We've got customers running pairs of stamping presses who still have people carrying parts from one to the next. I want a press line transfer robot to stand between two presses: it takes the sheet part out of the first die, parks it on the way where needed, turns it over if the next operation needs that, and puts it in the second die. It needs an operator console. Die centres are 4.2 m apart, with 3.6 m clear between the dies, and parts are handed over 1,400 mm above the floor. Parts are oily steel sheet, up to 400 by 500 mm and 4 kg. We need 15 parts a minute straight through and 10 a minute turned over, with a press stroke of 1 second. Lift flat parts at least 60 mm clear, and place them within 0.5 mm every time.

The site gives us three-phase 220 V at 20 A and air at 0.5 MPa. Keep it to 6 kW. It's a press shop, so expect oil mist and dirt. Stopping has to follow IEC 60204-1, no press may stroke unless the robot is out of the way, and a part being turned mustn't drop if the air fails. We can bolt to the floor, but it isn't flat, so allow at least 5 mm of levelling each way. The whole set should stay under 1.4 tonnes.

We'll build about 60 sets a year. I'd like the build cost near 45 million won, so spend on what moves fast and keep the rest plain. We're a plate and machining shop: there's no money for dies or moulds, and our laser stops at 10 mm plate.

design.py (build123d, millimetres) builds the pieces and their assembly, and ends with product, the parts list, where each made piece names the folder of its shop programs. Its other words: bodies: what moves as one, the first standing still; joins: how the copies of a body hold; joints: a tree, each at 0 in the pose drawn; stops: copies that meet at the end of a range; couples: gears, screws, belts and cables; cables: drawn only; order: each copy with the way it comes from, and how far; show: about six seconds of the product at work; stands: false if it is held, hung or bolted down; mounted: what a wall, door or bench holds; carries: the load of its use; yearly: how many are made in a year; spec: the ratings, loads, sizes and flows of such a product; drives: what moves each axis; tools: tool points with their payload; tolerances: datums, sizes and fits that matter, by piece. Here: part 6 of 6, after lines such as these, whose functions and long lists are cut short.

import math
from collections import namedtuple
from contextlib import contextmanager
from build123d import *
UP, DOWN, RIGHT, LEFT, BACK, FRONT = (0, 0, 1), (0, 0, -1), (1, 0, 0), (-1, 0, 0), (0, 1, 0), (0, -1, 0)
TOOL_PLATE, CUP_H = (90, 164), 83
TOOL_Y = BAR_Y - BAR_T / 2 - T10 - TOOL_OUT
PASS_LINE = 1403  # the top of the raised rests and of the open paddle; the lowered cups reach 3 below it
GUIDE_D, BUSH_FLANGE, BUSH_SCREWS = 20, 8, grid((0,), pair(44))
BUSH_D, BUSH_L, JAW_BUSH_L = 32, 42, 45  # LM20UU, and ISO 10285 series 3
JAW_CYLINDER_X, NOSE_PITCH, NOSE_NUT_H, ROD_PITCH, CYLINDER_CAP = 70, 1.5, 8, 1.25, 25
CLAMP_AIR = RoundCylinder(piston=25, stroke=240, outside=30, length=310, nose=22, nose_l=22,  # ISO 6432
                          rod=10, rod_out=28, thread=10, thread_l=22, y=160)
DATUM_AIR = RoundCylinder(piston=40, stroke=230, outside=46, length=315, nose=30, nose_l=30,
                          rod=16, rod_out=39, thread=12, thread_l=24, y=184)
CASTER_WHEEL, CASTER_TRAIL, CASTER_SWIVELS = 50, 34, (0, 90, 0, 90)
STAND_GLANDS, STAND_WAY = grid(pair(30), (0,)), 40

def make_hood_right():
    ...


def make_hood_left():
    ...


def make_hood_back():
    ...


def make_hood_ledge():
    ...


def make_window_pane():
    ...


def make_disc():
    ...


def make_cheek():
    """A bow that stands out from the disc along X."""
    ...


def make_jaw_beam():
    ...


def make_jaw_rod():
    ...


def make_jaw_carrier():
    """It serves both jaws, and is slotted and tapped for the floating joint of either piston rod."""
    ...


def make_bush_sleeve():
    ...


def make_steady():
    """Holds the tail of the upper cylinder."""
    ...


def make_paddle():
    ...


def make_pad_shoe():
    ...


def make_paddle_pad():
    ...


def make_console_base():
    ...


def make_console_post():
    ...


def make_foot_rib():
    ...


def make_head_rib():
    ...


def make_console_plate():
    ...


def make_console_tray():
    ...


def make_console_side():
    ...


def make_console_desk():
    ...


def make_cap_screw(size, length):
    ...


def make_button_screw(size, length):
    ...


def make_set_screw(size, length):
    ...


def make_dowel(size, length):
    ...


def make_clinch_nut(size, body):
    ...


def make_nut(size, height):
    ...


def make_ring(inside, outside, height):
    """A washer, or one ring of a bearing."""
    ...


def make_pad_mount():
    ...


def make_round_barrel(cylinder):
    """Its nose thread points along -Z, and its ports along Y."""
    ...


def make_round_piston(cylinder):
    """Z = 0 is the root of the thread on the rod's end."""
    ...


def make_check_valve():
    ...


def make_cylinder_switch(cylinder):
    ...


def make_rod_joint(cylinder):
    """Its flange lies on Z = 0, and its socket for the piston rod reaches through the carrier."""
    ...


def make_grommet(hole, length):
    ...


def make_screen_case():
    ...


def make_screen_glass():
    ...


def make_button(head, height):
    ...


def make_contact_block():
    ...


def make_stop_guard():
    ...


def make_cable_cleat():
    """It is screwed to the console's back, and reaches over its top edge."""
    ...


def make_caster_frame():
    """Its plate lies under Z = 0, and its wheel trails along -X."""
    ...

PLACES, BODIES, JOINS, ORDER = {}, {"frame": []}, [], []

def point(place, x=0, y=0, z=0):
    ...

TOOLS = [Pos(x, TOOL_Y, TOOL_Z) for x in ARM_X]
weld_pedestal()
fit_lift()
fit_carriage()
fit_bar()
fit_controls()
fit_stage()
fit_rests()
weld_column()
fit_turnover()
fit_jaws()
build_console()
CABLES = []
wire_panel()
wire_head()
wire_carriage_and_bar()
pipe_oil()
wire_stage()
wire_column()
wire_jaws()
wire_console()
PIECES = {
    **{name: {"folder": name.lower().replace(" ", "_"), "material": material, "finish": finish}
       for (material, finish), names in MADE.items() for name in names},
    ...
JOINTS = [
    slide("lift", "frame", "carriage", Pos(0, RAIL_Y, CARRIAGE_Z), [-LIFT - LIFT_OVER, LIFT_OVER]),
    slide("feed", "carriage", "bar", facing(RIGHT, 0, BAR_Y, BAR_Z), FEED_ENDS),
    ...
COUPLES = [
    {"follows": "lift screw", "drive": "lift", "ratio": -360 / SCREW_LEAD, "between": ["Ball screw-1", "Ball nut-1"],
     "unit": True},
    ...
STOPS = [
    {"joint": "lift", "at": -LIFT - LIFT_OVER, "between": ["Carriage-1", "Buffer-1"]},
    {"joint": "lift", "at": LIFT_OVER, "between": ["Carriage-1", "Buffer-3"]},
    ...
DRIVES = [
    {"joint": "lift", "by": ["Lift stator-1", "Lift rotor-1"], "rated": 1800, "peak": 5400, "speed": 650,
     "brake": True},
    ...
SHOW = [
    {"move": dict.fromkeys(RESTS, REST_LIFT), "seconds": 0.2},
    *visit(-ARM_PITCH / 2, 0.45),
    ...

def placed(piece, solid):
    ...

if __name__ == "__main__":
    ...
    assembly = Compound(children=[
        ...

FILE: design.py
        *placed("Hood back", make_hood_back()),  # Hood back
        *placed("Hood left", make_hood_left()),  # Hood left
        *placed("Hood right", make_hood_right()),  # Hood right
        *placed("Hood ledge", make_hood_ledge()),  # Hood ledge
        *placed("Window pane", make_window_pane()),  # Window pane
        *placed("Jaw beam", make_jaw_beam()),  # Jaw beam
        *placed("Jaw rod", make_jaw_rod()),  # Jaw rod
        *placed("Set screw M8x25", make_set_screw(8, 25)),  # Set screw M8x25
        *placed("Jaw barrel", make_round_barrel(CLAMP_AIR)),  # Jaw barrel
        *placed("Jaw piston", make_round_piston(CLAMP_AIR)),  # Jaw piston
        *placed("Nose nut M22", make_nut(22, NOSE_NUT_H)),  # Nose nut M22
        *placed("Jaw switch", make_cylinder_switch(CLAMP_AIR)),  # Jaw switch
        *placed("Check valve", make_check_valve()),  # Check valve
        *placed("Rod nut M10", make_nut(10, 5)),  # Rod nut M10
        *placed("Datum barrel", make_round_barrel(DATUM_AIR)),  # Datum barrel
        *placed("Datum piston", make_round_piston(DATUM_AIR)),  # Datum piston
        *placed("Nose nut M30", make_nut(30, NOSE_NUT_H)),  # Nose nut M30
        *placed("Datum switch", make_cylinder_switch(DATUM_AIR)),  # Datum switch
        *placed("Rod nut M12", make_nut(12, 6)),  # Rod nut M12
        *placed("Jaw carrier", make_jaw_carrier()),  # Jaw carrier
        *placed("Jaw joint", make_rod_joint(CLAMP_AIR)),  # Jaw joint
        *placed("Datum joint", make_rod_joint(DATUM_AIR)),  # Datum joint
        *placed("Bush sleeve", make_bush_sleeve()),  # Bush sleeve
        *placed("Jaw bush", make_ring(GUIDE_D + 0.04, BUSH_D, JAW_BUSH_L)),  # Jaw bush
        *placed("Paddle", make_paddle()),  # Paddle
        *placed("Cap screw M6x35", make_cap_screw(6, 35)),  # Cap screw M6x35
        *placed("Pad shoe", make_pad_shoe()),  # Pad shoe
        *placed("Pad mount", make_pad_mount()),  # Pad mount
        *placed("Paddle pad", make_paddle_pad()),  # Paddle pad
        *placed("Nut M6", make_nut(6, 5.2)),  # Nut M6
        *placed("Cheek", make_cheek()),  # Cheek
        *placed("Dowel 6x20", make_dowel(6, 20)),  # Dowel 6x20
        *placed("Disc", make_disc()),  # Disc
        *placed("Steady", make_steady()),  # Steady
        *placed("Console base", make_console_base()),  # Console base
        *placed("Console post", make_console_post()),  # Console post
        *placed("Console plate", make_console_plate()),  # Console plate
        *placed("Foot rib", make_foot_rib()),  # Foot rib
        *placed("Head rib", make_head_rib()),  # Head rib
        *placed("Caster frame", make_caster_frame()),  # Caster frame
        *placed("Caster dial", make_ring(12, 50, 14)),  # Caster dial
        *placed("Caster wheel", make_ring(8, CASTER_WHEEL, 26)),  # Caster wheel
        *placed("Button screw M6x25", make_button_screw(6, 25)),  # Button screw M6x25
        *placed("Console tray", make_console_tray()),  # Console tray
        *placed("Clinch nut M4", make_clinch_nut(4, 7.9)),  # Clinch nut M4
        *placed("Console side", make_console_side()),  # Console side
        *placed("Cable cleat", make_cable_cleat()),  # Cable cleat
        *placed("Grommet 40", make_grommet(STAND_WAY, 10)),  # Grommet 40
        *placed("Console desk", make_console_desk()),  # Console desk
        *placed("Screen case", make_screen_case()),  # Screen case
        *placed("Screen glass", make_screen_glass()),  # Screen glass
        *placed("Button screw M4x8", make_button_screw(4, 8)),  # Button screw M4x8
        *placed("Green button", make_button(26, 16)),  # Green button
        *placed("Red button", make_button(26, 16)),  # Red button
        *placed("Black button", make_button(26, 16)),  # Black button
        *placed("Stop guard", make_stop_guard()),  # Stop guard
        *placed("Stop button", make_button(40, 38)),  # Stop button
        *placed("Jog dial", make_button(76, 20)),  # Jog dial
        *placed("Contact block", make_contact_block()),  # Contact block
    ])

product = {
    "name": "Press line transfer robot",
    "yearly": 60,
    "pieces": PIECES,
    "bodies": BODIES,
    "joins": JOINS,
    "tolerances": {"together": [["Disc", "Cheek"]]},
    "joints": JOINTS,
    "couples": COUPLES,
    "stops": STOPS,
    "drives": DRIVES,
    "tools": [{"on": f"Tool plate-{k}", "at": point(tool, z=-CUP_H), "payload_kg": 4}
              for k, tool in enumerate(TOOLS, 1)],
    "cables": CABLES,
    "order": ORDER,
    "show": SHOW,
    "carries": [{"on": [station], "newtons": 40} for station in ("Rest plate-1", "Paddle pad-2", "Rest plate-2")],
    # Pedestal and column are held by the site's floor anchors; the console stands free on its casters
    "stands": False,
    "mounted": [f"{piece}-{k + 1}" for piece in ("Anchor sole", "Column leg") for k in range(len(PLACES[piece]))],
    "spec": {"grams": 1220000, "volts": 220, "watts": 6000,
             "loads": [{"on": "Paddle pad-2", "newtons": 245, "way": DOWN, "at": [0, TOOL_Y, PASS_LINE]}]},  # clamped
}
